**Hand-over after customer visit: plasma etcher for 100 mm wafers**

The customer makes LED chips and needs an inductively coupled plasma etcher for chlorine and boron trichloride. We expect to sell 20 a year.

**Output.** One etch takes 25 minutes. They want at least 10 wafers an hour, and at least 30 wafers loaded at a time. Reloading must not let air into the etching chamber. They accept losing up to 5 mm at each wafer's edge. The resist must stay below 110 °C.

**Process.** 1 to 10 Pa with 100 sccm flowing, and below 0.01 Pa when empty. They need 2.5 kW for the plasma and, set separately, 0.8 kW for ion energy. Chlorides must not settle in the chamber or the pump lines.

**Place.** A clean-room bay. With everything shut, the machine may be 3.4 m long, 1.05 m deep and 2.75 m high. The floor allows 1,700 kg.

**Connections, all given**
- 200 V three-phase, fused at 60 A
- six gases, on quarter-inch face-seal fittings
- house extraction, cooling water, chiller, 5 bar air, nitrogen and helium
- their own dry pumps, on KF50 for the etching chamber and KF40 for loading

**Service.** One technician opens the etching chamber for cleaning, without lifting gear and with no more than 170 N at the hands.

**Money.** Works cost €260,000 each, with at most €30,000 for tooling over the whole product.

**Our shop.** We build vacuum equipment, with our own machining and sheet-metal work. Our largest mill takes work up to 1.25 m long. We have no foundry.

---

## What ten wafers an hour demands

One wafer at a time gives at most 60/25 = 2.4 an hour, and three together give 7.2. Seven 100 mm wafers pack as one in the middle and six round it. At a pitch of 104 mm their pockets span 309 mm, so a 320 mm tray carries them. Ten an hour then allows 42 minutes a tray, which leaves 17 for exchange and purging. Five trays make a load of 35.

The other load cases:
- **Air pressure on the loading door:** 0.43 × 0.41 m × 101 kPa = 18 kN.
- **Air pressure on the plasma window:** 101 kPa over a 410 mm opening.
- **Heat:** the chamber runs at 80 °C so that chlorides stay volatile. Over 1.1 m of aluminium that is about 1.5 mm of growth.

## Fitting the modules into the bay

| Choice | Taken | Alternative, and why it loses |
|---|---|---|
| Plan | loader, transfer chamber, process chamber, pump and cabinet in a row | process chamber behind the transfer chamber: 640 + 80 + 640 = 1,360 mm deep, against 1,050 |
| Gas box | on the roof | on end beside the cabinet: its 403 mm height makes the machine 3.43 m long |
| Tray transfer | folding two-link arm | rigid swinging arm: reach 740 plus tray radius 160 needs a 1.8 m circle |
| Chamber metal | aluminium | stainless: about 61 litres of metal × 5.3 kg/l more = 320 kg, so 1,790 kg in all |
| Chamber blocks | two, joined by a gate | one block: over 1.8 m, too long for the mill |
| Chamber blanks | milled from plate | castings: patterns and core boxes from a small tooling budget, and porosity to seal |
| Lid | hinged, with gas springs | bare hinge: 263 N m of weight at 0.56 m is 470 N |

Seven pedestals carry the transfer and process chambers on M20 jacks. Five of the jacks end in cups with 3 mm of radial play, on which the chambers can slide as they warm. The two at the pump end are clamped.

## Loading without letting air in

The trays stand in a vacuum cassette chamber with a gate of its own. Cut from solid, its 595 × 490 × 480 mm would start as a 370 kg block. Six milled 5083 plates welded together need about 85 kg.

Vacuum holds the door shut. The latch only keeps the door lying on its seal, and a safety switch watches the hook. The elevator has 120 mm of travel, which covers four steps of 25 mm and the 8 mm that sets a tray down.

The robot's links are both 225 mm. Belts of 88:44 and 22:44 teeth keep the blade on a straight line without a motor in the vacuum. Folded, the blade clears the 580 mm bore by about 12 mm. A tray passes the 350 × 50 mm slits with 15 mm on each side; the tightest height clearances, under the forearm and over the blade's screw heads, are 5 mm. At the reach motor's 50 N m peak the upper belt pulls 50/0.070 = 710 N, which its maker must confirm it can carry.

Both drive motors sit below, in air. Magnetic fluid seals close the shafts, which are therefore magnetic 17-4PH.

## Keeping the resist cool

A wafer lying loose in vacuum hardly cools. Each one sits on a lip seal with helium behind it, and a screwed cover holds its rim. The cover's screws enter from below, where the plasma cannot reach them.

The tray is held electrostatically. With 1,500 V across 0.5 mm of alumina, the pull is ½ε₀(1,500 V / 0.0526 mm)² = 3.6 kPa in perfect contact, against 1 kPa of helium. A coolant plate is brazed under the electrode.

Four pins with 25 mm of stroke start 1 mm below the chuck's face and lift the tray 4 mm over its seat on the blade. Their metal stems run in guides, so the ceramic pins stay clear of their holes.

## Getting power in and chlorine out

A flat coil lies over a flat alumina window, 99 mm above the wafers. The window is 30 mm thick. Supported at its 429 mm seal, it sees 1.21 × 0.101 × (215/30)² = 6.3 MPa, against a bending strength of about 300 MPa. The plasma's heat adds stress, which must be worked out before release.

The coil hangs on ceramic stand-offs, and 15 mm of air separates its screw heads from the earthed shield. Gas enters by 16 jets round the window. The gas ring is screwed on from the air side.

A 1,900 l/s turbo pump sits on a side duct, since the stage and its lift fill the room below the tray. At 1 Pa, 100 sccm needs only 170 l/s. Heaters in the walls and jackets on the roughing lines keep those surfaces warm. The turbo pump's backing line and the welded foreline below the jackets have no heaters. Before release both must be heated as far as the KF50 flange, within the 13 A left between 47 and 60 A, and the plastic air tubes that cross the foreline or touch the backing valve must be led clear.

## A lid for one technician

The lid weighs 80 kg. Each gas spring gives 1,050 N at an arm of 91 mm, where balance would take 1,440 N. The shut lid therefore still presses on its seal. Lifting must also beat 60 N of friction a spring: 450 × 2 × 0.091/0.56 = 146 N. A plunger locks the lid open.

## Materials and processes at 20 a year

| Pieces | Material | Process, and what it asks of the shape |
|---|---|---|
| Base, frame, pedestals | S235 | laser-cut sheet and sawn tube, welded; closed tubes need breather holes |
| Panels, cabinet, gas box | DC01 | laser and brake; bend reliefs, inside radius of one thickness |
| Process and transfer chambers | 6061-T6 | milled from plate; pockets open upward |
| Cassette chamber | 5083 | milled plates, welded |
| Tray, cover, liner, gas ring | 6061-T6 | milled or turned, hard anodised; blind threads |
| Robot links, larger pulleys | 6061-T6 | milled, turned |
| Robot shafts | 17-4PH | turned, seats ground in line |
| Chuck, window, focus ring, insulator | alumina | pressed (the chuck from printed green sheets), fired, ground; plain round forms |
| Blade, lift pins | alumina | ground from fired stock |
| Coil | copper | laser-cut, silver plated |
| Window and stage clamps, pin yoke | PEEK | turned, milled; insulating |
| Forelines, gas manifold | 316L | bent and welded tube; drilled bar |

We buy pump, valves, gates, generators, matching units, motors, gauges, flow controllers, seals and switchgear. At 20 machines a year none of these is worth developing.

## Building from the floor up

1. Weld the frame; fit jacks, forelines and deck controllers.
2. Build stage, gauges and pump into the process chamber and set it on its jacks.
3. Add the process gate, then the transfer chamber with its robot.
4. Clamp the lines and close the last jackets.
5. Build and hinge the lid.
6. Fit the cassette gate, helium panel, gas box and cabinet.
7. Dock the loader and draw the harnesses through while the rack bays are empty.
8. Slide in the generators, hang the cabinet door and close the loader.

## Check against the brief

| Target | Verdict |
|---|---|
| 3.4 × 1.05 × 2.75 m | met without side covers: 3.03 × 0.93 × 2.46 m |
| 1,700 kg | met: 1,470 kg dry and without side covers, estimated |
| 30 wafers a load | met: 35 with five trays |
| 10 wafers an hour | to be tested; 17 minutes allowed for exchange |
| Reload without air in the etching chamber | met: two gates between door and chamber |
| 5 mm edge loss | not shown: the cover hides 4 mm, or 4.6 mm with all play to one side; how far its 3.5 mm high edge shades the etch is to be tested, and the edge thinned if needed |
| Resist below 110 °C | to be tested; first work out the rise across the helium gaps |
| 1 to 10 Pa; below 0.01 Pa empty | to be tested |
| 2.5 kW and 0.8 kW | to be tested at the plasma; the generators give 3 kW and 1 kW |
| No settled chlorides | missed in the backing line and the welded foreline, which are not heated; elsewhere to be tested at 80 °C |
| 200 V, 60 A | met: at most 47 A in one line |
| Six gases; KF50 and KF40; house services | met: each has its connection |
| One technician, 170 N | not yet sure: 146 N at the start of the lift, the worst point, but springs 7% weak make it 170 N; order them to a closer tolerance and measure the lift |
| 1.25 m mill | met: longest chamber 1.10 m |
| €260,000; €30,000 tooling | not costed; bought units, work and the ceramics' press tools must be added up before release |
| Clean-room bay | open; ask the customer for its class, and check the fans' air against it |

Points still open:
- At a wafer's flat the cover overlaps by only 1.3 mm, or 0.7 mm with the play against it. The helium's tightness there is to be tested.
- An average gap of about 0.05 mm under the tray would cut the chuck's pull to the helium pressure. The tray needs a flatness tolerance well below that, and the pull a test.
- The robot's turn is limited by its controller, with no hard stop to protect the cables; one must be added.
- The loaded blade should droop about 3 mm, of the 6.5 mm it has over the cassette's lips. This is to be tested.
- The lid's cable conduit bends tighter when the lid is open, and that radius must be checked against what its coaxial cable and gas hose allow; if it is too tight, the loop must grow.

The main frame has threads and switches for its side covers, but the covers are still to be designed. Without them the 80 °C chamber is open to the touch and can burn people, so covers that work those switches, with openings for the fans' air, must close both sides before release; depth, mass and the air temperature inside must then be checked again.

design.py (build123d, millimetres) builds the pieces and their assembly, and ends with product, the parts list, where each made piece names the folder of its shop programs. Its other words: bodies: what moves as one, the first standing still; joins: how the copies of a body hold; joints: a tree, each at 0 in the pose drawn; stops: copies that meet at the end of a range; loops: pins that close a linkage; couples: gears, screws, belts and cables; springs: their two ends; cables: drawn only; order: each copy with the way it comes from, and how far; show: about six seconds of the product at work; planet: wheels on a carrier; yearly: how many are made in a year; spec: the ratings, loads, sizes and flows of such a product; drives: what moves each axis; tools: tool points with their payload; unit: two parts of one bought reducer or screw; harnesses: wires and cables with their ends, holds and runs, cut to length. Part 1 of 11:

FILE: design.py
"""ICP plasma etcher: loader, transfer chamber, process chamber and cabinet in a row on one frame."""
import math
from collections import defaultdict
from contextlib import contextmanager
from functools import cache, wraps
from inspect import signature

from build123d import *

# ======================================================================== sizes
# Stock sheet and plate
T15, T19, T23, T34, T48, T64, T95, T127, T19_05, T254 = 1.52, 1.9, 2.28, 3.42, 4.76, 6.35, 9.53, 12.7, 19.05, 25.4
EDGE_BREAK = 0.3  # on the cut edges that a hand meets

# Standard parts
PITCH = {3: 0.5, 4: 0.7, 5: 0.8, 6: 1, 8: 1.25, 10: 1.5, 12: 1.75, 16: 2, 20: 2.5}
CLEAR = {3: 3.4, 4: 4.5, 5: 5.5, 6: 6.6, 8: 9, 10: 11}
COUNTERBORE = {3: 6.5, 4: 8, 5: 10, 6: 11, 8: 15}
STANDARDS = {"Cap": "ISO4762", "Button": "ISO7380", "Hex": "ISO4017"}
HEADS = {"Cap": {3: (5.5, 3, 2.5), 4: (7, 4, 3), 5: (8.5, 5, 4), 6: (10, 6, 5), 8: (13, 8, 6)},  # across, high, key
         "Button": {3: (5.7, 1.65, 2), 4: (7.6, 2.2, 2.5), 5: (9.5, 2.75, 3), 6: (10.5, 3.3, 4)},
         "Hex": {8: (13, 5.3, 13), 10: (16, 6.4, 16)}}
SPRING_WASHER = (18, 2)  # DIN 6796 for M8: across, thick
BEARINGS = {"6010": (50, 80, 16), "6805": (25, 37, 7), "crossed roller": (25, 41, 8), "7001 pair": (12, 28, 16)}
SEAT_FIT, PIN_FIT = 0.01, 0.03  # the bores for outer rings (M7) and for pressed pins are so much under size
KF = {16: (30, 17.2, 20, 16), 40: (55, 41.2, 44.5, 40), 50: (75, 52.2, 50.8, 47.5)}  # outside, recess, tube, bore
KF_WEB, KF_SLOPE, KF_LEG, KF_BOLTS = 3.9, math.tan(math.radians(15)), 65, 62
ISO_D, ISO_T, ISO_RECESS, ISO_BORE, ISO_BOLTS = 335, 16, 261, 250, 310  # ISO-F250
RACK_W, RACK_U, RACK_HOLES, RACK_CASE = 482.6, 44.45, 465, 430  # 19 inch rack
CORD, CORD_GROOVE = 5.3, 7  # seals of lids and door

# Materials and finishes
CREAM = "#d6d4c6 paint"
FRAME_STEEL, PANEL_STEEL, ZINC_SHEET = ("mild steel S235", CREAM), ("steel DC01", CREAM), ("galvanised steel DX51D", "zinc steel")
ALU, ALU_WELDED, ALU_SHEET = ("aluminium 6061-T6", "aluminium"), ("aluminium 5083", "aluminium"), ("aluminium 5052-H32", "aluminium")
ALU_BLACK, ALU_HARD = ("aluminium 6061-T6", "black anodised"), ("aluminium 6061-T6", "grey anodised")
SS304, SS316 = ("stainless steel 304", "stainless"), ("stainless steel 316L", "stainless")
MAGNETIC_STEEL, BRONZE = ("stainless steel 17-4PH", "stainless"), ("bronze CuAl10", "bronze")
ALUMINA, QUARTZ, PEEK = ("ceramic Al2O3", "white ceramic"), ("quartz glass", "clear"), ("PEEK", "#c2b08e plastic")

# Base and frame; x = 0 at its left end, y = 0 at its front
BASE_L, DEPTH, HEIGHT, FRAME_L = 2220, 900, 1950, 1935
MID = DEPTH / 2  # the line of the chambers
BASE_Z, DECK_Z, DECK_RAIL = 80, 290, 20
POST, POST_WALL = 60, 3.2
BAY_Z = BASE_Z + T64
BAY_H = DECK_Z - T48 - DECK_RAIL - BAY_Z
BAYS = [(120, 650), (1240, 1735), (1835, 2190)]
RACK_Y, RACK_STRIPS = 50, (42, 25)  # set-back of the panels; wide and narrow mounting strips
WEBS_X = (5, 700, 855, 1200, 1760, 1830, 2215)
FEET, FOOT_PAD, FOOT_THREAD = [(x, y) for x in (35, 740, 1800, 2194) for y in (85, DEPTH - 85)], (50, 40), 16
ANCHORS_X, ANCHOR, ANCHOR_THREAD = (174, 2082), (156, 32, 25), 12  # floor brackets: long, high, thick
POST_H = HEIGHT - POST - DECK_Z
ROOF_RAILS_X, ROOF_Z = (POST / 2, 600, 1020, FRAME_L - POST / 2), HEIGHT + T19
COVER_SCREWS_X = (65, 728, 772, 1476, 1520, 1912)
COVER_THREAD, COVER_STAY_Z = 6, 1080  # further threads for the covers: along the deck rails, and so high on the posts
STAND_Z, STAND_RAIL, STAND_LEG = 355, 50, 20  # under the cabinet
UTILITY_Z = 525  # top of the rail across the utility bay
SHELF_L, SHELF_W, SHELF_Z, HANGER = 320, 330, 1675, 50  # hanging shelf of the valve controller
WELD_BOSS, DOCK_SCREWS_Z, STAND_SCREWS_X = (20, 8, 14), (DECK_Z + 390, DECK_Z + POST_H - 390), (80, 240)  # boss: across, thread, long
CABLE_WAY, DECK_WAYS = (110, 150, 10), [(770, 165), (770, DEPTH - 215), (1020, DEPTH - 215), (1896, 215), (2060, 300)]  # long, wide, corner radius
GROMMET_HOLE, METER_DROP, CONDUIT_DROP, BREATHER, DECK_EARTH = 35, (180, 300), (66, 110), 4, (2180, 280)
CABLE_RACK_X, CABLE_RACK_Y, CABLE_RACK_H = (190, 1980), (236, 380), 20  # it runs along the floor, through the webs
WEB_WAYS, WEB_WAY_H, WEB_NOTCH = [(150, 110), (490, 130), (690, 160)], 100, 3  # windows: y, wide; the room beside the cable rack

# Pedestals and jacks
JACK, JACK_NUT, JACK_BOSS = 20, 18, (36, 30)  # M20
CRANK_X, CRANK_Y, CRANK_TOP, CRANK_ARM, CRANK_JACK = 855, 25, 810, (295, 75), 280  # cranked pedestals; arm: long, high
PEDESTAL = (100, 50)
PLUGS_Z, PLUG_D = (367, 628, 684), 22
LOAD_PEDESTALS, LOAD_PEDESTAL_TOP = [(105, 225), (105, 675), (650, 520)], 850  # they carry 33, 18 and 49% of the transfer chamber
TAIL_X, TAIL_PEDESTALS_Y, TAIL_PEDESTAL_TOP = 1842, (65, 690), 823
CUP_D, CUP_H, CUP_SPIGOT, CUP_HOLE, CUP_THREAD = 36, 40, (15, 10), 30, 28
ARM_BEVEL, TIE_THREAD = 0.5, 4  # slope of the arm's end

# Levels and axes of the vacuum chambers
CHAMBER_Z, SEAM_Z, TOP_Z, CHAMBER_FLOOR = 930, 1065, 1085, 25
SLIT_Z, SLIT_W, SLIT_H = 1020, 336, 50  # slit 300
SLIT_CUT = (SLIT_W + 14, SLIT_H, 11)  # the round corners lie outside the clear width
ROBOT_X, REACH = 370, 740
PROCESS_X, CASSETTE_X = ROBOT_X + REACH, ROBOT_X - REACH
CHAMBER_W, CHAMBER_H, COVER_T = 640, SEAM_Z - CHAMBER_Z, TOP_Z - SEAM_Z
DUCT_X, DUCT_Y, DUCT_D, STUB_WALL, CUFF_STRETCH = 425, 128, 127, 1.5, 1  # extraction hose

# Transfer chamber and gates
TRANSFER_L, TRANSFER_R, TRANSFER_BORE, TRANSFER_SEAL = 640, 5, 580, (596, CORD)
TRANSFER_PORT, TRANSFER_TAPS = (0, 215), [(-180, 148), (180, 148), (-100, 215)]  # roughing; vent, sensor and relief
TRAY_SENSORS, PURGE_ORIFICE = [(200, -95), (-200, 95)], 1.2  # a sensor before each gate
TAP_THREAD, TAP_DEEP, TAP_BORE, SWITCH_THREAD = 10, 12, 4.5, 12  # both threads have a pitch of 1
JACK_SEAT, BRACKET_THREAD = (21, 12), 5
GATE_T, GATE_W, GATE_FLANGE, GATE_STROKE, GATE_BOLTS = 80, 380, (460, 90, 15), 60, (426, 56)
GATES_X = (ROBOT_X - (TRANSFER_L + GATE_T) / 2, ROBOT_X + (TRANSFER_L + GATE_T) / 2)
GATE_PORTS = (305, 398)
HANDLE_SPAN, HANDLE_H = 110, 42

# Robot; z = 0 at the chamber's underside
ROBOT_CAN, ROBOT_LOW, CAN_PLAY = 165, -535, 0.75
HUB_SPIGOT, HUB_TOP, HUB_FLANGE, HUB_H, HUB_SEAL = 100, 21, (210, 15), 100, (120, CORD)
TURN_MOTOR_H, TURN_CASE_H, TURRET_FLANGE, TURRET_TOP, REACH_REGISTER = 115, 92, 25, 50, 50.04
TURN_REGISTER, REGISTER_PLAY, TURN_PILOT = (150, 5), 0.04, (60, 6)  # the actuator's case in the hub, and the turret shaft in its output: across, long
TURRET_Z = -HUB_H - TURN_MOTOR_H - TURRET_FLANGE
REACH_SEAL_H, REACH_COLLAR, REACH_WAIST, REACH_SLIDE = 15, (28, 3), 24, 0.01  # the reach shaft's collar: across, high; its lower journal is so much under size
REACH_BEARINGS_Z = (50, TURRET_TOP - TURRET_Z - REACH_SEAL_H - BEARINGS["6805"][2])  # over the motor's flange, as are the next
REACH_HUB, REACH_SOCKET, REACH_KEY = (22, 5, 35), (14, 32), (5, 6, 28)  # the slit hub: across, from, to; the motor's shaft: across, its socket's floor; key: wide, from, to
REACH_THREAD, REACH_RELIEF, REACH_NUT = (25, 1.5), (22.6, 3), (38, 12)  # across, and pitch or length
HUB_CLAMP, CLAMP_SCREW_X, CLAMP_KEY_HOLE = (42, 15, 1.5), 16, 7  # across, high, slit
TURN_SOCKETS, TURN_SOCKET_Z, TURN_SOCKET_R, CAN_SOCKET_HOLE = (25, 65, 85), -150, 78, 20  # the turn motor is plugged from behind, through the can
REACH_MOTOR_L, REACH_SOCKETS, TIE_LUG = 175, (66, 31), (72, 14, 3)  # the sockets over the motor's end; the lug for its cables: out, wide, thick
SERVICE_LOOP = (62, 3.25, 22)  # the reach motor's cables: radius, turns, pitch; the loop winds tighter as the turret turns
LINK, FOLDED, STRETCHED = 225, 120, 25  # both links; upper arm's angle from the line of reach
HAND = REACH - 2 * LINK * math.cos(math.radians(STRETCHED))  # wrist to the tray's middle
UPPER_Z, UPPER_H, UPPER_FLOOR, FORE_Z, FORE_H, FORE_FLOOR = 28, 28, 8, 70, 20, 6
UPPER_COVER_T, DRIVE_SQUARE, SQUARE_PLAY, SQUARE_SCREWS = 12, (19, 3.5, 3.5), 0.08, 11  # the square on the reach shaft: across, corner radius, long
BLADE_Z, BLADE_T, BLADE_W, BLADE_RIM, BLADE_ROOT, BLADE_CLAMP_T = 94, 4, 120, 1.5, (72, 9), 3  # root: wide, thick. With a full tray the tip droops 3, of the 6.5 over the lips of the cassette
UPPER_RADII, FORE_RADII, UPPER_WALL, FORE_WALL = (83, 49), (46, 51), 11, 14  # outline of each link at its root and tip
POST_D, ARM_RING_D, ARM_RING_H = BEARINGS["crossed roller"]  # elbow and wrist
POST_HEAD, POST_BOSS, POST_PILOT, POST_GAP, LOCATING_PLAY = 29.5, 34, 4, 0.2, 0.02  # each post stops short in its boss, so that its head clamps the inner ring
RING_LIP, RING_PILOT, PULLEY_BOLTS, DOWEL = 36, 2, 53, (3, 10)  # the outer ring stands out of its pulley, and centres the next link
UPPER_TEETH, FORE_TEETH = (88, 44), (22, 44)  # 2:1 and 1:2 keep the blade on a straight line
BELT_PITCH, BELT_T, BELT_CORD, BELT_GROOVE = 5, 1.5, 0.57, (3.2, 2.2)  # HTD 5M; the cords lie so far over the pulley; groove: wide, deep
UPPER_BELT_W, FORE_BELT_W, BELT_ROOM = 15, 9, 0.8  # the upper belt drives the elbow, the other only keeps the blade in line; room between the flanges
UPPER_TEETH_W, FORE_TEETH_W = UPPER_BELT_W + BELT_ROOM, FORE_BELT_W + BELT_ROOM
UPPER_PULLEYS, FORE_PULLEYS = ([n * BELT_PITCH / math.pi - 2 * BELT_CORD for n in teeth] for teeth in (UPPER_TEETH, FORE_TEETH))
IDLER_D, IDLER_H, IDLER_HUB, IDLER_BOSS, IDLER_THROW, UPPER_IDLER, FORE_IDLER = 28, 16, 20, 1.5, 2.5, (140, 25), (80, 9)  # in the upper arm it stands on a boss so high
TEETH_Z, FLANGE_T = 2, 1.2  # the teeth begin so far over a link's floor
FLANGES = {88: (142, 133, 0.1), 44: (72, 63, 0.07), 22: (37, 29, 0.05)}  # by the pulley's teeth: outside, seat, interference
TRAY_D, TRAY_T, WAFER_D, WAFER_T, WAFER_FLAT, WAFER_PITCH, POCKET_DEEP = 320, 6, 100, 0.525, 32.5, 104, 0.55
WAFER_RIM, TRAY_HOLE, TRAY_SCREWS = 4, 2, (120, 280)  # the cover grips so much of each wafer, 1.3 at its flat; helium hole; circles of screws
TRAY_COVER_T, COVER_BEVEL, COVER_BOSS, BOSS_RELIEF, TRAY_SINK = 3.5, 2, (7, 2.5), 0.3, 2  # boss: across, high, and the room under it; the screws' heads lie so deep in the tray's underside
LIP_GROOVE, LIP_H = (90, 96, 1.6), 2  # under each wafer: bore, outside, deep; the free height of its seal

# Process chamber; its pieces stand about its axis, z = 0 at its underside
PROCESS_L, PROCESS_BORE = 600, 530
TAIL_W, TAIL_L, TAIL_CHAMFER, PASSAGE_W, PUMP_X = 400, 762, 90, 300, 520  # the pump duct
SNOUT_X = GATES_X[1] + GATE_T / 2 - PROCESS_X
LID_SEAL, LINER_FLANGE, LINER_FLAT, LINER_T = (557, CORD), (542, 7), 267, 4  # the flat turns the liner to the slit
LINER_SINK, LINER_SPRING = 0.5, (531, 524, 2)  # the liner lies so far under the lid; its spring as pressed: outside, bore, high
VIEW_Z, VIEW_D, VIEW_H, VIEW_BORE, VIEW_GLASS, VIEW_BOLTS, VIEW_SEAL = 90, 110, 26, 36, (56, 8), 88, (42, 3)
VIEW_POCKET = VIEW_GLASS[1] + 0.2  # only the O-ring presses the glass
VIEW_FILTER, FILTER_SEAT = (50, 3), VIEW_POCKET + 3.5  # across, thick
FIBRE_D, FIBRE_BOSS, FIBRE_SLOTS = 5, (18, 10), (17, 8, 5)  # boss: across, high; slots: radius, wide, deep
PORT_PLATE, PORT_BOLTS, PORT_Z, PORT_SEAL, PORT_LEG = (60, 76, 10), (44, 58), 90, (22, 3), 40
FRONT_PORT_X, TAIL_PORTS_X, REAR_PORT_X = -123, (482, 562, 640), 455
MANIFOLD_X, MANIFOLD_Z, MANIFOLD = 172, 70, (185, 70, 25)  # vent manifold: middle, top; long, deep, high
VENT_BORE, VENT_DROP, VENT_FEED_DROP = (10, 136), 15, 20  # the vent holes: across, deep; how far they and the long drilling lie under the manifold's top
VENT_WAY, MANIFOLD_SCREWS = 4, (76, 9)  # the manifold's cross drillings; its screws: apart, under its top
ROUGH_Y, ROUGH_Z = -280, 80  # roughing ports in the two shoulders
ROUGH_BORE, ROUGH_SLANT, ROUGH_REACH, GAUGE_BORE, GAUGE_REACH = 28, 35, (12, 175), 16, 130  # reach: before and behind the port's face
TOP_SEAL, SNOUT_R = 12, 10  # the top plate's seal lies so far outside the cavity
LINER_HOLE, LINER_ROWS, LINER_COLUMNS, LINER_ROUGH = 20, (4, 24), (15, 5.5), 85  # number and pitch; degrees between the roughing bores
RF_GASKET_L, RF_GASKET_Y, RF_GROOVE, CHAMBER_EARTH = 250, 300, 4.5, (-70, 100)  # the gaskets lie lower than the seal
HEATER_GRID, HEATER_BORE, HEATER_THREAD = (480, 580), (10, 105), (14, 1.5, 16)  # a cartridge in each corner; thread: across, pitch, deep
LIFT_POINTS, LIFT_THREAD = [(-255, -285), (-255, 285), (725, 0)], 12  # for eye bolts
GAUGE_VALVE, DETECTOR, DETECTOR_Z = (34, 78), (52, 78, 90), 750  # valve: square, under its inlet; endpoint detector: wide, high, deep
SPARE_THREAD, SPARE_TAPS = 4, ([(70, -50), (70, -68), (102, -50), (-223, 33), (-223, -76)], [(-107, 0), (-73, 0), (-107, -50), (-73, -50), (-40, -63), (15, -63), (33, -63)])  # for brackets, off the front and the rear viewport

# Stage
STAGE_HOLE, STAGE_D, RING_D, CHUCK_D, STAGE_SEAL, STAGE_BOLTS = 270, 330, 370, 316, (280, CORD), 245
INSULATOR_T, COOLER_T, ELECTRODE_T, CHUCK_T, CLAMP_T, CLAMP_GRIP = 15, 20, 13, 5, 17, 10
COOLER_Z = CHAMBER_FLOOR + INSULATOR_T
CHUCK_TOP = COOLER_Z + COOLER_T + ELECTRODE_T + CHUCK_T
DIELECTRIC_T, POLE_T, POLE_MARGIN, POLE_RELIEF = 0.5, 0.01, 6, 18  # the poles keep a margin to the rim and to each other, and a relief round each hole
CONTACT_WELL, HELIUM_RINGS, HELIUM_GROOVE = 3, (55, WAFER_PITCH, 148), (2, 0.2)  # the poles' pads lie so deep; groove: wide, deep
HELIUM_PLUG, PLUG_PLAY, PLUG_WELL, PLUG_SEAT = (12, 7), 0.1, 4, 3.2  # the porous plug: across, long; its bores in chuck and electrode are so deep
HELIUM_JET, HELIUM_JET_CIRCLE, PLUG_STEP = 0.5, 7, 10.5  # the outlets over the plug, and the room under it
PIN_GRID, PIN_D, PIN_STROKE, PIN_BELLOWS, PIN_GUIDE_T, PIN_SEAL = (80, 144), 3, 25, 52, 10, (10, 2)
PIN_FOOT_Z, PIN_SOCKET = COOLER_Z - PIN_GUIDE_T - PIN_BELLOWS, (3.1, 12)
PIN_STEM = (7, PIN_BELLOWS + PIN_GUIDE_T - 2)  # across, long
YOKE_Z = PIN_FOOT_Z - 12 - T127
CYLINDER_Z = YOKE_Z - 76
LIFT_POSTS = 330
STAGE_LINES = [(-70, 0), (70, 0), (0, -55), (0, 55)]  # coolant in and out, bias, helium
STAGE_AIR, CHUCK_CONTACTS, CONTACT_D, CONTACT_NOSE, CONTACT_L = (78, -78), [(-62, -32), (62, -32)], 6, 5.5, 14
COOLANT_THREAD, COOLANT_TUBE, COOLANT_RINGS, COOLANT_WAY, UNION_L = 12, 10, (35, 104, 140), (12, 6), 28  # the thread's pitch is 1; way: wide, deep
RF_ROD_D, RF_STUD, RF_RELIEF, RF_Z, RF_TAB = 12, (8, 12), (6.2, 2.5), -165, 22  # stud and relief: across, long; the strap's top; its screw, off the match
SHIELD_AF, SHIELD_H, SHIELD_LAP = 380, 355, 24
BIAS_MATCH, BIAS_MATCH_X, BIAS_MATCH_Z = (248, 338, 118), 94, -181  # wide, high, deep; its middle

# Source lid
LID_H, LID_PLATE_T, WINDOW, WINDOW_Z, WINDOW_BORE, WINDOW_SEAL = 185, 45, (450, 30), 28, 410, (424, CORD)
FARADAY_Z, WINDOW_BOLTS, STANDOFF = WINDOW_Z + WINDOW[1] + 10, 474, (16, 95, 4)  # the shield's top; stand-off: across, long, thread
COIL_Z = LID_H - STANDOFF[1] - T48
COIL_R, COIL_PITCH, COIL_W, COIL_TURNS = 170, 40, 20, 3
COIL_POST_D, COIL_SPIGOT, COIL_HOLE, COIL_SOCKET = 12, 7, 7.2, 18  # the posts plug so deep into the match
GAS_RING, GAS_RING_BOLTS, JETS, JET_D, JET_CIRCLE = (540, 12), 510, 16, 1.5, 464  # ring: across, thick
PLENUM, GAS_FEED = (12, 6), (262, 45)  # wide, deep; radius and angle of the inlet
HINGE_PIN_D, HINGE_SLOT, LID_STOP_D, LID_FLOAT = 16, 16.06, 12, (1.2, 0.2)  # the hinge lets the lid rise so far, to lie flat on its seal, and sink so far
LID_CATCH, CATCH_PIN, CATCH_THREAD, CATCH_STROKE = 50, 10, (16, 1.5), 12  # the pin that keeps the lid from falling, so far from the pivot
LID_SWITCH, LID_CUTOUT, LID_EARTH, LID_EYES_X = (-225, 235), (215, -190), (190, 290), 60
EARTH_TAB, LID_OUTLETS, FAN = (36, 256, 28), (11, 20, 10, 80), (120, 38, 105)  # tab: wide, out, foot; slots: number, pitch, wide, long; fan: square, thick, screws
LID_PIVOT, LID_OPEN, STAND_Y, HINGE_T = (355, 120), 60, 180, 25
STRUT_FOOT, STRUT_HEAD, STRUT_Y, STRUT_SPACER_BORE = (258, 75), (-28, 267), 342, 6.2
VENT, VENT_Z = 112, 112
LOOP_FOOT, LOOP_HEAD, LOOP_D, LOOP_FLANGE_H, LOOP_TOP = (650, 250), (245, 250), 64, 40, 1700  # the conduit that carries the lines to the lid
GAS_JOINT, LID_SOCKET, LID_SOCKET_HOLE = (0, 85), (255, 110), 48  # where the gas tube meets its hose, off the conduit; the socket under the match
MATCH, MATCH_X, MATCH_FANS_X = (540, 300, 104), 100, (0, 145)

# Pendulum valve and turbo pump
VALVE_NECK, VALVE_T, VALVE_ARM, VALVE_SHUT, VALVE_SWING, BONNET_D = 60, 85, 190, 158, 85, 292
VALVE_MOTOR = (176, -180)
TURBO_H, TURBO_PORT = 420, (173, 286)  # backing port: from the axis and from the inlet

# Vacuum lines
LINE_Y, NIPPLE_L, INLINE_L, ACTUATOR_L, FLEX_L, WELD_FLANGE_L = MID + ROUGH_Y, 130, 130, 105, 110, 20
PIPE_D, HEADER_D, PIPE_WALL, PIPE_BEND, BRANCH_BORE = 44.45, 50.8, 2, 70, 36
HEADER_Z, HEADER_Y, SLOPE_Z = 335, (138, 870), 465
LOAD_LINE_Z, LOAD_LINE_END, PIPE_STAND_W = 405, 2130, 48

# Loader
LOADER_L, LOADER_TUBE, LOADER_WALL, PANEL_T, FASCIA_T, LOADER_H = 640, 40, 3.2, 20, 80, HEIGHT - BASE_Z
LOADER_LANES = (PANEL_T + LOADER_TUBE / 2, DEPTH - PANEL_T - LOADER_TUBE / 2)
LOADER_EARTH_Z = 170
PULLS_X, PULL_Z, PULL, KNOCKOUT = (-201, 201), 771, (96, 34), (130, 52)
LOCK_X, LOCK_W, LOCK_Z, LOCK_H = -625, 490, 860, 480  # the vacuum cassette chamber: door seat, width, underside, height
LOCK_L = GATES_X[0] - GATE_T / 2 - LOCK_X
LOCK_MOUTH, LOCK_PORT, LOCK_TAPS, BEARERS_X = (400, 380), (0, 180), [(200, 170), (80, 170), (-40, 170)], (-560, -100)
DOOR, DOOR_SIGHT, DOOR_GLASS, GLASS_CLIPS = (480, 450), (22, 146), (46, 170, 6), (64, 70)
GLASS_SINK, GLASS_R, GLASS_ROOM, DOOR_SEAL = 3, 12, (0.8, 1.2), (15, 20)  # room in the pocket: across, along; seal: off the mouth, and the mouth's corner radius
DOOR_PIN, DOOR_HINGES, LEAF = 265, 284, (52, 15)  # pin from the door's middle; hinges apart; leaf high and thick
DOOR_PIN_D, LEAF_BORE, LATCH_PIN, FORK_DEEP, LEAF_BEVEL, SPRING_POCKET = 8, 8.1, 5, 35, 5, 9
LUG_HOLE, LUG_HOLES = 5, 70  # across, apart
DOOR_FLOAT = 1.4  # the hinges let the door lie flat on its seal until the vacuum draws it home
LATCH_PIVOT, LATCH_LIFT, LATCH_W, LATCH_FILLET = (-258, 40), 12, 22, 5
HOOK_TIP, KEEPER_POCKET, KEEPER_LIP, KEEPER_WALL = -11.5, -14, -45.8, 5  # off the latch's pivot
HOOK_RAMP, KEEPER_EDGE, KEEPER_BEVEL, LATCH_REST = (-57.5, -65.5), -3.5, 4, (48, 58, -5)  # the ramp: from, to; the pad on which the lever rests: from, to, top
HOOK_Z, HOOK_GAP = -52.5, 1.5  # the middle of the hook's flat, and its way to the switch
HOOK_PLAY = (1.2, 1.5)  # behind the keeper, at the hook's root and tip; the free seal lifts the door 1.33
LATCH_COIL = (8, 0.8, 8, 26)  # spring: across, wire, turns, free length
DOOR_CUT, SCREEN_CUT, COMPUTER_CUT = (416, 1100, 616, 480), (MID, 1560, 350, 290), (672, 1815, 384, 150)  # y, z, wide, high
BUTTON_Y, BUTTON_SET = 797, 38
BUTTONS_Z = {"Buzzer": 1662, "Run lamp": 1567, "On button": 1510, "Off button": 1454, "Stop button": 1350}

# Cassette and elevator; z = 0 at the chamber's underside
SLOTS, SLOT_PITCH, SLOT_DROP, COMB_L, COMB_H = 5, 25, 8, 180, 137
LEDGE_Z, LEDGE_T, LEDGE_OUT = 10, 5, 36  # the combs' ledges: the lowest, thick, standing out
NEST_X, NEST_H, NEST_PLAY, NEST_CUTTER = 75, 1.5, 0.3, 16  # four lips hold each tray in its place; they begin so far from the middle
LIFT_RANGE = (-55, 65)
CASSETTE_Z = CHAMBER_Z + BLADE_Z + BLADE_T - SLOT_DROP - SLOTS // 2 * SLOT_PITCH - LEDGE_Z - LEDGE_T - LOCK_Z  # top of its base
SCREW_X, COLUMN_X, CARRIAGE_Z, LIFT_BELLOWS = 70, 150, -150, 115
ARM_Z, ARM_T, THRUST_Z, MOTOR_Z = -LIFT_BELLOWS - 24, 20, -260, -350
ARM_SINK = 6  # the screws of the elevator shaft are sunk so far in the arm
NUT_BORE, THRUST_BORE, MOTOR_REGISTER = 28.1, 24, 50.05
LEG_Z = (THRUST_Z - LIFT_RANGE[0], -T19_05 - LIFT_RANGE[1])  # the ends of the arm's leg are its stops
FLAG_Z, FLAG_Y, COLUMN_W = (LEG_Z[0] - 20, LEG_Z[1] - 2), (41, 57), 120  # the steel flag on the leg, which passes beside the thrust plate
LIMITS = [(-sum(FLAG_Y) / 2, z) for z in (FLAG_Z[0] + LIFT_RANGE[1] - 3, FLAG_Z[1] + LIFT_RANGE[0] + 3)]  # it uncovers a switch 3 before each stop

# Cabinet
CABINET_L, CABINET_W, CABINET_Z, CABINET_TOP = 307, 600, STAND_Z + STAND_RAIL, 2190
CABINET_DOOR_T, CABINET_DOOR_Z, CABINET_OPEN, CABINET_HINGES_Z = 26, 385, 120, (560, 1290, 2020)
APRON_Z = 190
EYES, EYE_BOSS = [(CABINET_L / 2 - 22, s * (CABINET_W / 2 - 40)) for s in (-1, 1)], (28, 12, 18)  # boss: across, thread, long
CABINET_VENT, CABINET_VENTS_Z = 124.5, (560, 2020)
CARRIER, CARRIER_Z, CARRIER_RAILS = (520, 1500), 820, 480  # the mounting plate
HAT_RAIL_L, HAT_RAILS_V, WIRE_H = 370, (420, 195, -20, -530), 27  # v: up from the plate's middle; wires enter so high over it
WIRE_DUCT, DUCTS_U, DUCTS_V, UPRIGHT_DUCT_L, DUCT_SLOTS = (40, 60), 210, (300, 100, -420), 1130, 20
DUCT_SCREWS, DUCT_FIXING = (280, 720), (8, 5.8)  # apart, in a level and an upright duct; the slots of the upright one: long, wide
OPEN_WAY_V, MAIN_WIRE_H, RAIL_WAY, RAIL_WAYS = 540, 72, 5, 72  # where wires enter the upright ducts from the top row; the 25 mm2 wires pass over the ducts; pitch and number of rail terminals
ENTRY_ROWS, ENTRY_COLUMNS, ENTRY_SLEEVE = (4, 24), (7, 20), 24  # where the cables leave through the floor: number and pitch along x and y; length of a sleeve
CAM_LOCK = (45, 1200)  # y, z
ISOLATOR, ISOLATOR_BLADE = (-60, 670), (14, 3)  # on the mounting plate, 1895 over the floor; the end of its shaft: wide, thick
WALL_COVER, WALL_SHEET = (490, 1668, 180, 330), (327, 794, 526, 748)  # on the wall towards the chambers: y, z, wide, high
SOLENOIDS_Z, SOLENOIDS_H, STATIONS, STATION_PITCH = (1785, 1627, 1469), 120, 6, 16  # the three valve manifolds
FILTER_X, FILTER, FACILITY_X, FACILITY = 2125, (164, 400, 218), 2012, (480, 245)
FILTER_BUSH = (FILTER[1] / 2 + 80 - CABINET_W / 2, 10)  # off the filter's middle, long
DOOR_TAB = (CABINET_W - 80, 1000)  # y, z
UNION_HOLE, ELBOW, SENSOR_L = 12.3, (18, 26), 62  # elbow: height and length of its leg

# Gas box
GAS_X, GAS_Y, GAS_L, GAS_W, GAS_H = 525, 15, 1403, 600, 238
HOOD_L, HOOD_H, GAS_COVER = 1165, 165, (1134, 156)
INLET_BOXES_X, INLET_BOX, INLETS_X = (713, 1268), (288, 150, 105), (-130, -36, 48)
INLET_Y, INLET_H = 50 + (INLET_BOX[1] - GAS_W) / 2, 92
GAS_STUB, GAS_DROP = (1785, 200, 105, 130), (1600, 520)  # x, y, across, high; the gas line's way down
VENT_HOSE_X, VENT_HOSE_Y, SPIGOT = (1615, 1722), 170, (19, 15, 28)  # spigot: across, bore, high
LINES_X, LINES_Y = [x + u for x in INLET_BOXES_X for u in INLETS_X], GAS_Y + GAS_W / 2 + INLET_Y - INLET_BOX[1] / 2 - 14

# Gas lines: each runs from its inlet through a hand valve down to the panel, and rearward through regulator, filter, valve, flow controller and valve
GAS_TUBE, GAS_WALL, GAS_BEND, GAS_BORE, GAS_AXIS = 6.35, 0.9, 19, 4.6, 12.7
GAS_PANEL, GAS_PANEL_X, PURGE_X = (900, 480, 18.5), 995, 950  # long, wide, high
GAS_PANEL_Z = ROOF_Z + T19 + GAS_PANEL[2] + T34
REGULATOR_L, GAS_FILTER_L, METER_L, GASKET_T, INLET_STUB, INLET_HOLE, GAS_FOOT_T = 84, 64, 124, 0.7, 33, 15, 3
VALVE_STUB, VALVE_BEAD = 28, 42  # from a gas valve's middle to its two ends
MIXER_W, MIXER_END, MIXER_BORE, SOCKET = 31.75, 20, 5.5, (6.4, 5)  # the manifold bar and its weld sockets
MIXER_X, MIXER_L = LINES_X[0] - MIXER_END, LINES_X[-1] - LINES_X[0] + 2 * MIXER_END
OUTLET_VALVE_Y = GAS_DROP[1] - MIXER_W / 2 + SOCKET[1] - VALVE_STUB
METER_Y = OUTLET_VALVE_Y - VALVE_BEAD - GASKET_T - METER_L / 2
INLET_VALVE_Y = 2 * METER_Y - OUTLET_VALVE_Y
GAS_FILTER_Y = INLET_VALVE_Y - VALVE_STUB - GAS_FILTER_L / 2
REGULATOR_Y = GAS_FILTER_Y - (GAS_FILTER_L + REGULATOR_L) / 2
LINE_VALVE_X = MIXER_X + MIXER_L - SOCKET[1] + VALVE_STUB
HAND_VALVE_Z = ROOF_Z + GAS_H + HOOD_H - INLET_STUB - GASKET_T - VALVE_BEAD
SUPPLY_LEGS = (REGULATOR_Y - REGULATOR_L / 2 - LINES_Y, HAND_VALVE_Z - VALVE_STUB - GAS_PANEL_Z - GAS_AXIS)
OUTLET_LEGS = (GAS_DROP[0] - LINE_VALVE_X - VALVE_STUB, 70)

# Fittings on the frame
DUCT_STUB, HOSE_TOP, HOSE_KNEE, HOSE_LEAN, HOSE_L = (1730, 2040), 1760, 1610, 15, 485
FLOW_BRACKET, FLOW_METERS_X = (40, 515), (58, 110, 265, 322)
METER_SOCKETS = {"sensor": (11, 16), "supply": (-11, 20)}  # up from a flow meter's middle, and the hole for the plug
COVER_SWITCH_Z = 372
PLUNGER_D, PLUNGER_HOLE, PLUNGER_TOP, PLUNGER_STEM, PLUNGER_REACH, REAR_SWITCHES_X, PANEL_SWITCH_Z = 8, 10, 36, 27, 64, (400, 1130, 1700), 1590  # the switches of lid, rear covers and loader panels
DOOR_PLUNGER, GAS_COVER_Z = (40, 18), 94  # the tip of a door switch: ahead of its middle, off its wall; the middle of the gas box's cover
HELIUM_UNITS, HELIUM_TAIL = {"Helium regulator": 195, "Helium gauge": 265}, 35  # along their panel, and behind it
HELIUM_CONTROL, HELIUM_CONTROL_U, HELIUM_DUMP = (106, 38, 120), 105, (280, 120)  # the controller: long, high, deep; its place; the port in the pump duct
STOP_Z, CONDUIT = 1297, (62, 81.5, 40)  # x, y, across
CONDUIT_Z, CONDUIT_CLIPS_Z, CONDUIT_END_X = (385, 1598), (905, 1425), 295

# Wiring
TIE_HOLE, TIE_SPAN, TIE_DEEP, SOCKET_DEEP, LUG_T = 6.5, 16, 7, 3, 1.5  # a cable tie passes through two holes; the tongue of a ring terminal
PUSH_IN, FIBRE_THREAD = (6, 12), 6  # for tube, long; the lens adapter for SMA 905 has a pitch of 1
RF_JACK, RF_JACK_PITCH, RF_GRIP, RF_PLUG_L = 29, 1.5, 10, 55  # 7-16 coaxial connector, IEC 61169-4
GENERATOR_DEEP, GENERATOR_JACK, CHUCK_SUPPLY_DEEP = 420, (170, 35, 16), 200  # jack: aside, up, long; the plugs of both units find room between their backs


# ======================================================================== features
UP, DOWN, FRONT, BACK, LEFT, RIGHT = (0, 0, 1), (0, 0, -1), (0, -1, 0), (0, 1, 0), (-1, 0, 0), (1, 0, 0)
ADD, CUT, BOTH = Mode.ADD, Mode.SUBTRACT, (-1, 1)
LOW = (Align.CENTER, Align.CENTER, Align.MIN)


def at(x=0, y=0, z=0, up=UP, turn=0):
    """A place whose z axis points to up, turned about it. On a wall, its x runs to the right and its y upward."""
    return Plane((x, y, z), (1, 0, 0) if abs(up[2]) == 1 else (-up[1], up[0], 0), up).location * Rot(0, 0, turn)


def polar(r, angle, x=0, y=0):
    return x + r * math.cos(math.radians(angle)), y + r * math.sin(math.radians(angle))


def swung(x, y, angle):
    return polar(y, angle + 90, *polar(x, angle))


def circle_of(d, n, start=0):
    return [polar(d / 2, start + 360 * k / n) for k in range(n)]


def corners(dx, dy, x=0, y=0):
    return [(x + i * dx / 2, y + j * dy / 2) for i in BOTH for j in BOTH]


def row(n, pitch, middle=0):
    return [middle + (k - (n - 1) / 2) * pitch for k in range(n)]


def block(x0, x1, y0, y1, z0, z1, mode=ADD):
    with Locations(((x0 + x1) / 2, (y0 + y1) / 2, (z0 + z1) / 2)):
        Box(abs(x1 - x0), abs(y1 - y0), abs(z1 - z0), mode=mode)


def disc(d, z0, z1, points=((0, 0),), mode=ADD, on=Location()):
    """Round bosses or bores along z."""
    with Locations(*[on * Pos(x, y, min(z0, z1)) for x, y in points]):
        Cylinder(d / 2, abs(z1 - z0), align=LOW, mode=mode)


def raised(sketch, z0, z1, mode=ADD, on=Location()):
    extrude(on * Pos(0, 0, z0) * sketch, amount=z1 - z0, dir=Plane(on).z_dir, mode=mode)


def slab(length, width, r, z0, z1, points=((0, 0),), mode=ADD, on=Location()):
    """Pads or pockets with round corners."""
    with BuildSketch() as outline:
        with Locations(*points):
            RectangleRounded(length, width, r)
    raised(outline.sketch, z0, z1, mode, on)


def prism(points, z0, z1, mode=ADD, on=Location()):
    with BuildSketch() as outline:
        Polygon(*points, align=None)
    raised(outline.sketch, z0, z1, mode, on)


def turned(profile, mode=ADD, on=Location()):
    """A profile of (radius, z), revolved about z."""
    with BuildSketch(Plane.XZ) as section:
        Polygon(*profile, align=None)
    revolve(on * section.sketch, Axis(on.position, Plane(on).z_dir), mode=mode)


def folded(points, t, z0, z1, on=Location()):
    """Sheet bent along z with an inside radius of one thickness; it lies to the left of the line through points."""
    line = [Vector(*p) for p in points]
    ways = [(b - a).normalized() for a, b in zip(line, line[1:])]
    pairs = list(zip(ways[:1] + ways, ways + ways[-1:]))
    other = [p + Vector(-a.Y - b.Y, a.X + b.X) * (t / (1 + a.dot(b))) for p, (a, b) in zip(line, pairs)]
    with BuildSketch() as section:
        Polygon(*[(p.X, p.Y) for p in line + other[::-1]], align=None)
        for p, q, (a, b) in list(zip(line, other, pairs))[1:-1]:
            for spot, r in zip((q, p) if a.cross(b).Z > 0 else (p, q), (t, 2 * t)):
                fillet(section.vertices().sort_by_distance(spot)[0], r)
    raised(section.sketch, z0, z1, on=on)


def pan(length, width, height, t, on=Location()):
    """Sheet on z = 0 with four flanges folded up; they meet edge to edge above the reliefs."""
    x, y, relief, seam = length / 2, width / 2, 2 * t + 0.5, t + 0.2
    folded([(-x, height), (-x, 0), (x, 0), (x, height)], t, relief - y, y - relief, on * at(up=FRONT))
    folded([(-y, height), (-y, 0), (y, 0), (y, height)], t, relief - x, x - relief, on * at(up=RIGHT))
    with BuildSketch() as walls:
        with GridLocations(length - t, 0, 2, 1):
            Rectangle(t, width - 2 * seam)
        with GridLocations(0, width - t, 1, 2):
            Rectangle(length - 2 * seam, t)
    raised(walls.sketch, relief, height, on=on)


def break_edges(piece, size, t=0):
    """Chamfers the square edges that a piece has so far, but not those across a sheet t thick, or inside a seam. Size 0 leaves it as cut."""
    if not size:
        return
    sides = defaultdict(list)
    for face in piece.faces():
        for edge in face.edges():
            sides[edge].append(face.normal_at(edge @ 0.5))
    square = {edge: edge @ 0.5 for edge, ways in sides.items() if abs(ways[0].dot(ways[-1])) < 0.1 and abs(edge.length - t) > 0.001}
    chamfer([edge for edge, middle in square.items() if sum((middle - other).length < size for other in square.values()) == 1], size)


def swept(points, d, radius, mode=ADD):
    """A round section along straights and bends."""
    with BuildLine() as path:
        FilletPolyline(*points, radius=radius) if len(points) > 2 else Line(*points)
    with BuildSketch(Plane(points[0], z_dir=Vector(points[1]) - Vector(points[0]))) as section:
        Circle(d / 2)
    sweep(section.sketch, path.wire(), mode=mode)

def ribs(r0, r1, z0, z1, n):
    """The profile of n corrugations."""
    return [(r1 if k % 2 else r0, z0 + (z1 - z0) * k / (2 * n)) for k in range(2 * n + 1)]


def kf_flange(size, length, on=Location()):
    """A KF flange with its face on z = 0 and its tube up to length."""
    outside, recess, tube, bore = (d / 2 for d in KF[size])
    turned([(bore, 2.5), (recess, 2.5), (recess, 0), (outside, 0), (outside, 3), (tube, 3 + KF_SLOPE * (outside - tube)), (tube, length), (bore, length)], on=on)


def kf_port(depth, on):
    """A KF40 port in a flat wall whose outside looks along z."""
    disc(KF[40][1], -2.5, 0, mode=CUT, on=on)
    disc(KF[40][3] - 4, -depth, 0, mode=CUT, on=on)


def ring_groove(seal, on):
    """The groove of an O-ring (bore, cord) in a face that looks along z; it squeezes the cord by a quarter."""
    r, half, deep = sum(seal) / 2, 0.66 * seal[1], 0.75 * seal[1]
    turned([(r - half, 0), (r - half, -deep), (r + half, -deep), (r + half, 0)], CUT, on)


def small_port(depth, on):
    """A port for a stem M10 x 1 that seals on the wall with its O-ring."""
    disc(TAP_THREAD, -TAP_DEEP, 0, mode=CUT, on=on)
    disc(TAP_BORE, -depth, 0, mode=CUT, on=on)


DOVETAIL_DEEP, DOVETAIL_MOUTH, DOVETAIL_ANGLE, DOVETAIL_ENTRY = 0.75 * CORD, 0.9 * CORD, 55, 10.5
DOVETAIL_FLOOR = DOVETAIL_MOUTH + 2 * DOVETAIL_DEEP / math.tan(math.radians(DOVETAIL_ANGLE))


def dovetail_groove(outline, z=0):
    """A groove along an outline; its mouth is narrower than the cord, and keeps it. The cutter enters by a round hole."""
    path, mouth, floor = (Pos(0, 0, z) * outline).faces()[0].outer_wire(), DOVETAIL_MOUTH / 2, DOVETAIL_FLOOR / 2
    profile = [(0, -mouth), (DOVETAIL_DEEP, -floor), (DOVETAIL_DEEP, floor), (0, mouth)]
    if len(path.edges()) == 1:
        turned([(path.edges()[0].radius + across, z - deep) for deep, across in profile], CUT)
    else:
        with BuildSketch(Plane(path @ 0, x_dir=DOWN, z_dir=path % 0)) as section:
            Polygon(*profile, align=None)
        sweep(section.sketch, path, mode=CUT)
    disc(DOVETAIL_ENTRY, z - DOVETAIL_DEEP, z, [(0, path.bounding_box().min.Y)], CUT)


def in_groove(seal, on):
    return on * Pos(0, 0, -0.25 * seal[1])


# ======================================================================== plain shapes that several pieces share
def box_tube(width, depth, wall, length):
    with BuildPart() as tube:
        slab(width, depth, 1.5 * wall, 0, length)
        slab(width - 2 * wall, depth - 2 * wall, 0.5 * wall, 0, length, mode=CUT)
    return tube.part


def plate(length, width, t, edge=0):
    with BuildPart() as sheet:
        Box(length, width, t, align=LOW)
        break_edges(sheet, edge, t)
    return sheet.part


def sleeve(outside, bore, z0, z1, edge=0):
    with BuildPart() as ring:
        disc(outside, z0, z1)
        if bore:
            disc(bore, z0, z1, mode=CUT)
        break_edges(ring, edge)
    return ring.part


def threaded_boss(outside, bore, length, bevel=1):
    """A boss under z = 0, with a bevel for the weld and a lead-in for its hole."""
    r, lead = outside / 2, 1
    return round_piece([(bore / 2, 0), (bore / 2, -length), (r - lead, -length), (r, lead - length), (r, -bevel), (r - bevel, 0)])


def round_piece(profile):
    with BuildPart() as body:
        turned(profile)
    return body.part


def o_ring(bore, cord):
    with BuildPart() as ring:
        Torus((bore + cord) / 2, cord / 2)
    return ring.part


def cord_ring(outline):
    path = outline.faces()[0].outer_wire()
    with BuildPart() as ring:
        with BuildSketch(Plane(path @ 0, z_dir=path % 0)):
            Circle(CORD / 2)
        sweep(path=path)
    return ring.part


def bellows(bore, outside, length, folds):
    wave = ribs(outside / 2, bore / 2 + 1, 2, length - 2, folds)
    return round_piece([(bore / 2, 0), (outside / 2, 0), *wave, (outside / 2, length), (bore / 2, length), (bore / 2, length - 2), *[(r - 1, z) for r, z in wave[::-1]], (bore / 2, 2)])


def seat_of(size):
    """The radius of the bore for a bearing."""
    return (BEARINGS[size][1] - SEAT_FIT) / 2


def bearing_ring(size, inner):
    bore, outside, width = BEARINGS[size]
    track = bore + 0.32 * (outside - bore)
    return sleeve(track, bore, 0, width) if inner else sleeve(outside, track + 0.1, 0, width)


@cache
def make_screw(kind, d, length):
    head, high, key = HEADS[kind][d]
    with BuildPart() as screw:
        disc(d, -length, 0)
        if kind == "Hex":
            prism(circle_of(head / math.cos(math.pi / 6), 6), 0, high)
        else:
            crown = [(head / 2, 0.9 * high), (0.45 * head, high)] if kind == "Cap" else [(head / 2, 0.2 * high), (0.4 * head, 0.65 * high), (0.24 * head, high)]
            turned([(0, 0), (head / 2, 0), *crown, (0, high)])
            prism(circle_of(key / math.cos(math.pi / 6), 6), 0.45 * high, high, CUT)
    return screw.part


# ======================================================================== the lists of pieces, places, screw holes and steps
PIECES, PLACES, HOLES, BODIES, JOINS, STEPS, AS_SOLD = {}, defaultdict(list), defaultdict(set), {"frame": []}, [], [[]], set()
SOCKETS, ENTRY_BORES, EARTH_STUDS = defaultdict(set), {}, {}


def listed(name, entry):
    """Enters a piece in the list of pieces; its last features are the holes for screws and ties that HOLES holds for it, and its SOCKETS."""
    PIECES[name] = entry

    def with_holes(shape):
        @cache
        @wraps(shape)
        def make(edge=EDGE_BREAK, **sizes):
            blank = shape(**sizes, **({"edge": edge} if "edge" in signature(shape).parameters else {}))
            with BuildPart() as piece:
                add(blank)
                for size in sorted({hole[:3] for hole in HOLES[name]}):
                    with Locations(*[Plane(hole[3], z_dir=hole[4]).offset(size[2] / 2) for hole in sorted(HOLES[name]) if hole[:3] == size]):
                        Cylinder(size[1] / 2, size[2] + 0.002 * (size[0] == "clear"), mode=CUT)
                if edge and "folder" in entry and any(hole[0] == "tie" for hole in HOLES[name]):  # a square rim would cut the tie
                    rims = [rim for rim in piece.edges().filter_by(GeomType.CIRCLE) if abs(2 * rim.radius - TIE_HOLE) < 0.01]
                    if rims:
                        chamfer(rims, edge)
                for wide, high, *mouth in sorted(SOCKETS[name]):
                    if high:
                        slab(wide, high, 1, -SOCKET_DEEP, 0, mode=CUT, on=Plane(*mouth).location)
                    else:
                        disc(wide, -SOCKET_DEEP, 0, mode=CUT, on=Plane(*mouth).location)
            return piece.part
        return make
    return with_holes


def made(name, stuff, **words):
    return listed(name, {"folder": name.lower().replace(" ", "_"), "material": stuff[0], "finish": stuff[1], **words})


def bought(name, sold_as, finish=None, grams=None, material="aluminium", **words):
    return listed(name, {"bought": sold_as, **({"finish": finish, "grams": grams, "material": material} if finish else {}), **words})


def thread(d, pitch, z0, z1, male=True):
    return [{"male": male, "d": d, "pitch": pitch, "from": [0, 0, z0], "to": [0, 0, z1]}]


def tapped(d, pitch, mouth, floor):
    return {"male": False, "d": d, "pitch": pitch, "from": mouth, "to": floor}


def plain(vector):
    return tuple(round(v, 4) + 0.0 for v in vector)


def spot(place, x=0, y=0, z=0):
    return plain((place * Pos(x, y, z)).position)


def way_of(place, x=0, y=0, z=1):
    return plain((place * Pos(x, y, z)).position - place.position)


def place_of(copy):
    piece, _, number = copy.rpartition("-")
    return PLACES[piece][int(number) - 1]


def new_copy(piece, place, body):
    PLACES[piece].append(place)
    BODIES.setdefault(body, []).append(f"{piece}-{len(PLACES[piece])}")
    return BODIES[body][-1]


def step(copies, way, far, words):
    STEPS[-1].append({"put": copies, **({} if {"path", "in_place"} & set(words) else {"from": way, "travel": far}), **words})


def put(piece, *places, way=None, far=80, body="frame", join=None, **words):
    """Fits copies of a piece. Each comes from way, or else along its own z; join is (kind, other copy, ...)."""
    for place in places:
        copy = new_copy(piece, place, body)
        step([copy], way or way_of(place), far, words)
        JOINS.extend([copy, other, join[0]] for other in (join or ())[1:])
    return copy


def unit(place, parts, way=None, far=80, **words):
    """Fits the parts of one bought unit together; parts is {piece: body}."""
    copies = [new_copy(piece, place, body) for piece, body in parts.items()]
    step(copies, way or way_of(place), far, words)
    return copies


@contextmanager
def group(name, way=UP, far=80, **words):
    """What is fitted inside is built aside, and then goes in as one."""
    STEPS.append([])
    yield
    steps = STEPS.pop()
    STEPS[-1].append({"group": name, "steps": steps})
    step(["@" + name], way, far, words)


def hole(copy, place, kind, d, start, end):
    """Notes a hole (kind, diameter, depth, mouth, direction) in the coordinates of the copy's piece."""
    piece, local = copy.rpartition("-")[0], place_of(copy).inverse() * place
    entry = (kind, d, round(end - start, 2), spot(local, z=-start), way_of(local, z=-1))
    same = {other for other in HOLES[piece] if other[:2] + other[3:] == entry[:2] + entry[3:]}
    if any(other[2] >= entry[2] for other in same):
        return
    HOLES[piece] -= same
    if kind == "tapped" and "bought" in PIECES[piece] and piece not in AS_SOLD:
        PIECES[piece].setdefault("threads", []).append(tapped(d, PITCH[d], entry[3], spot(local, z=-end)))
    HOLES[piece].add(entry)


def screws(kind, d, length, face, points, through, into, grip, sink=0, body="frame", far=0, then=(), singly=False):
    """Screws at points of the tapped face of the copy into. They clamp the copies in through, grip thick, and their heads are sunk by sink.
    Their way out is far along their axis, and then the further moves."""
    piece, copies = f"{kind} screw M{d}x{length}", []
    counterbore = COUNTERBORE.get(d)
    if kind == "Sprung":
        length, counterbore = length - SPRING_WASHER[1], SPRING_WASHER[0] + 1
    elif kind in STANDARDS:
        PIECES[piece] = {"bought": f"{STANDARDS[kind]} M{d}x{length}", "finish": "stainless"}
    for x, y in points:
        place = face * Pos(x, y, grip)
        copies.append(new_copy(piece, place, body))
        hole(into, place, "tapped", d, grip, length + (2 if "bought" in PIECES[into.rpartition("-")[0]] else 3) * PITCH[d])
        for copy in through:
            hole(copy, place, "clear", CLEAR[d], 0, grip)
        if sink:
            hole(through[0], place, "counterbore", counterbore, -sink, 0)
    far = far or length + sink + 1
    for batch in [[copy] for copy in copies] if singly else [copies]:
        step(batch, way_of(face), far, {"path": [way_of(face, z=far), *then]} if then else {})


def bearing(name, place, housing, shaft, way=None, far=80):
    """Presses a bearing between housing and shaft, each (copy, body)."""
    rings = unit(place, {f"{name} outer ring": housing[1], f"{name} inner ring": shaft[1]}, way, far)
    JOINS.extend([ring, seat[0], "press"] for ring, seat in zip(rings, (housing, shaft)))


# ======================================================================== units to their data sheets
COMPACT_CYLINDER_E = 47  # body, both ways
COMPACT_CYLINDER_LEN = 69  # body length
COMPACT_CYLINDER_TG = 32.5  # fixing holes apart, both ways
COMPACT_CYLINDER_RT = 6  # thread in both ends of the fixing holes
COMPACT_CYLINDER_THRU = 5.1  # fixing hole between the threads, for a long screw one size smaller
COMPACT_CYLINDER_ROD = 12  # rod diameter
COMPACT_CYLINDER_AF = 10  # across the rod's flats
COMPACT_CYLINDER_WH = 7  # rod's shoulder before the body, rod in
COMPACT_CYLINDER_KD = 8  # rod's thread
COMPACT_CYLINDER_DEEP = 14  # depth of the rod's inside thread
COMPACT_CYLINDER_EE = 9.73  # air port's thread, G1/8
COMPACT_CYLINDER_PL = 8.2  # ports from the body's ends
COMPACT_CYLINDER_SEAT = 9  # centring hole in the rear face, 2 deep
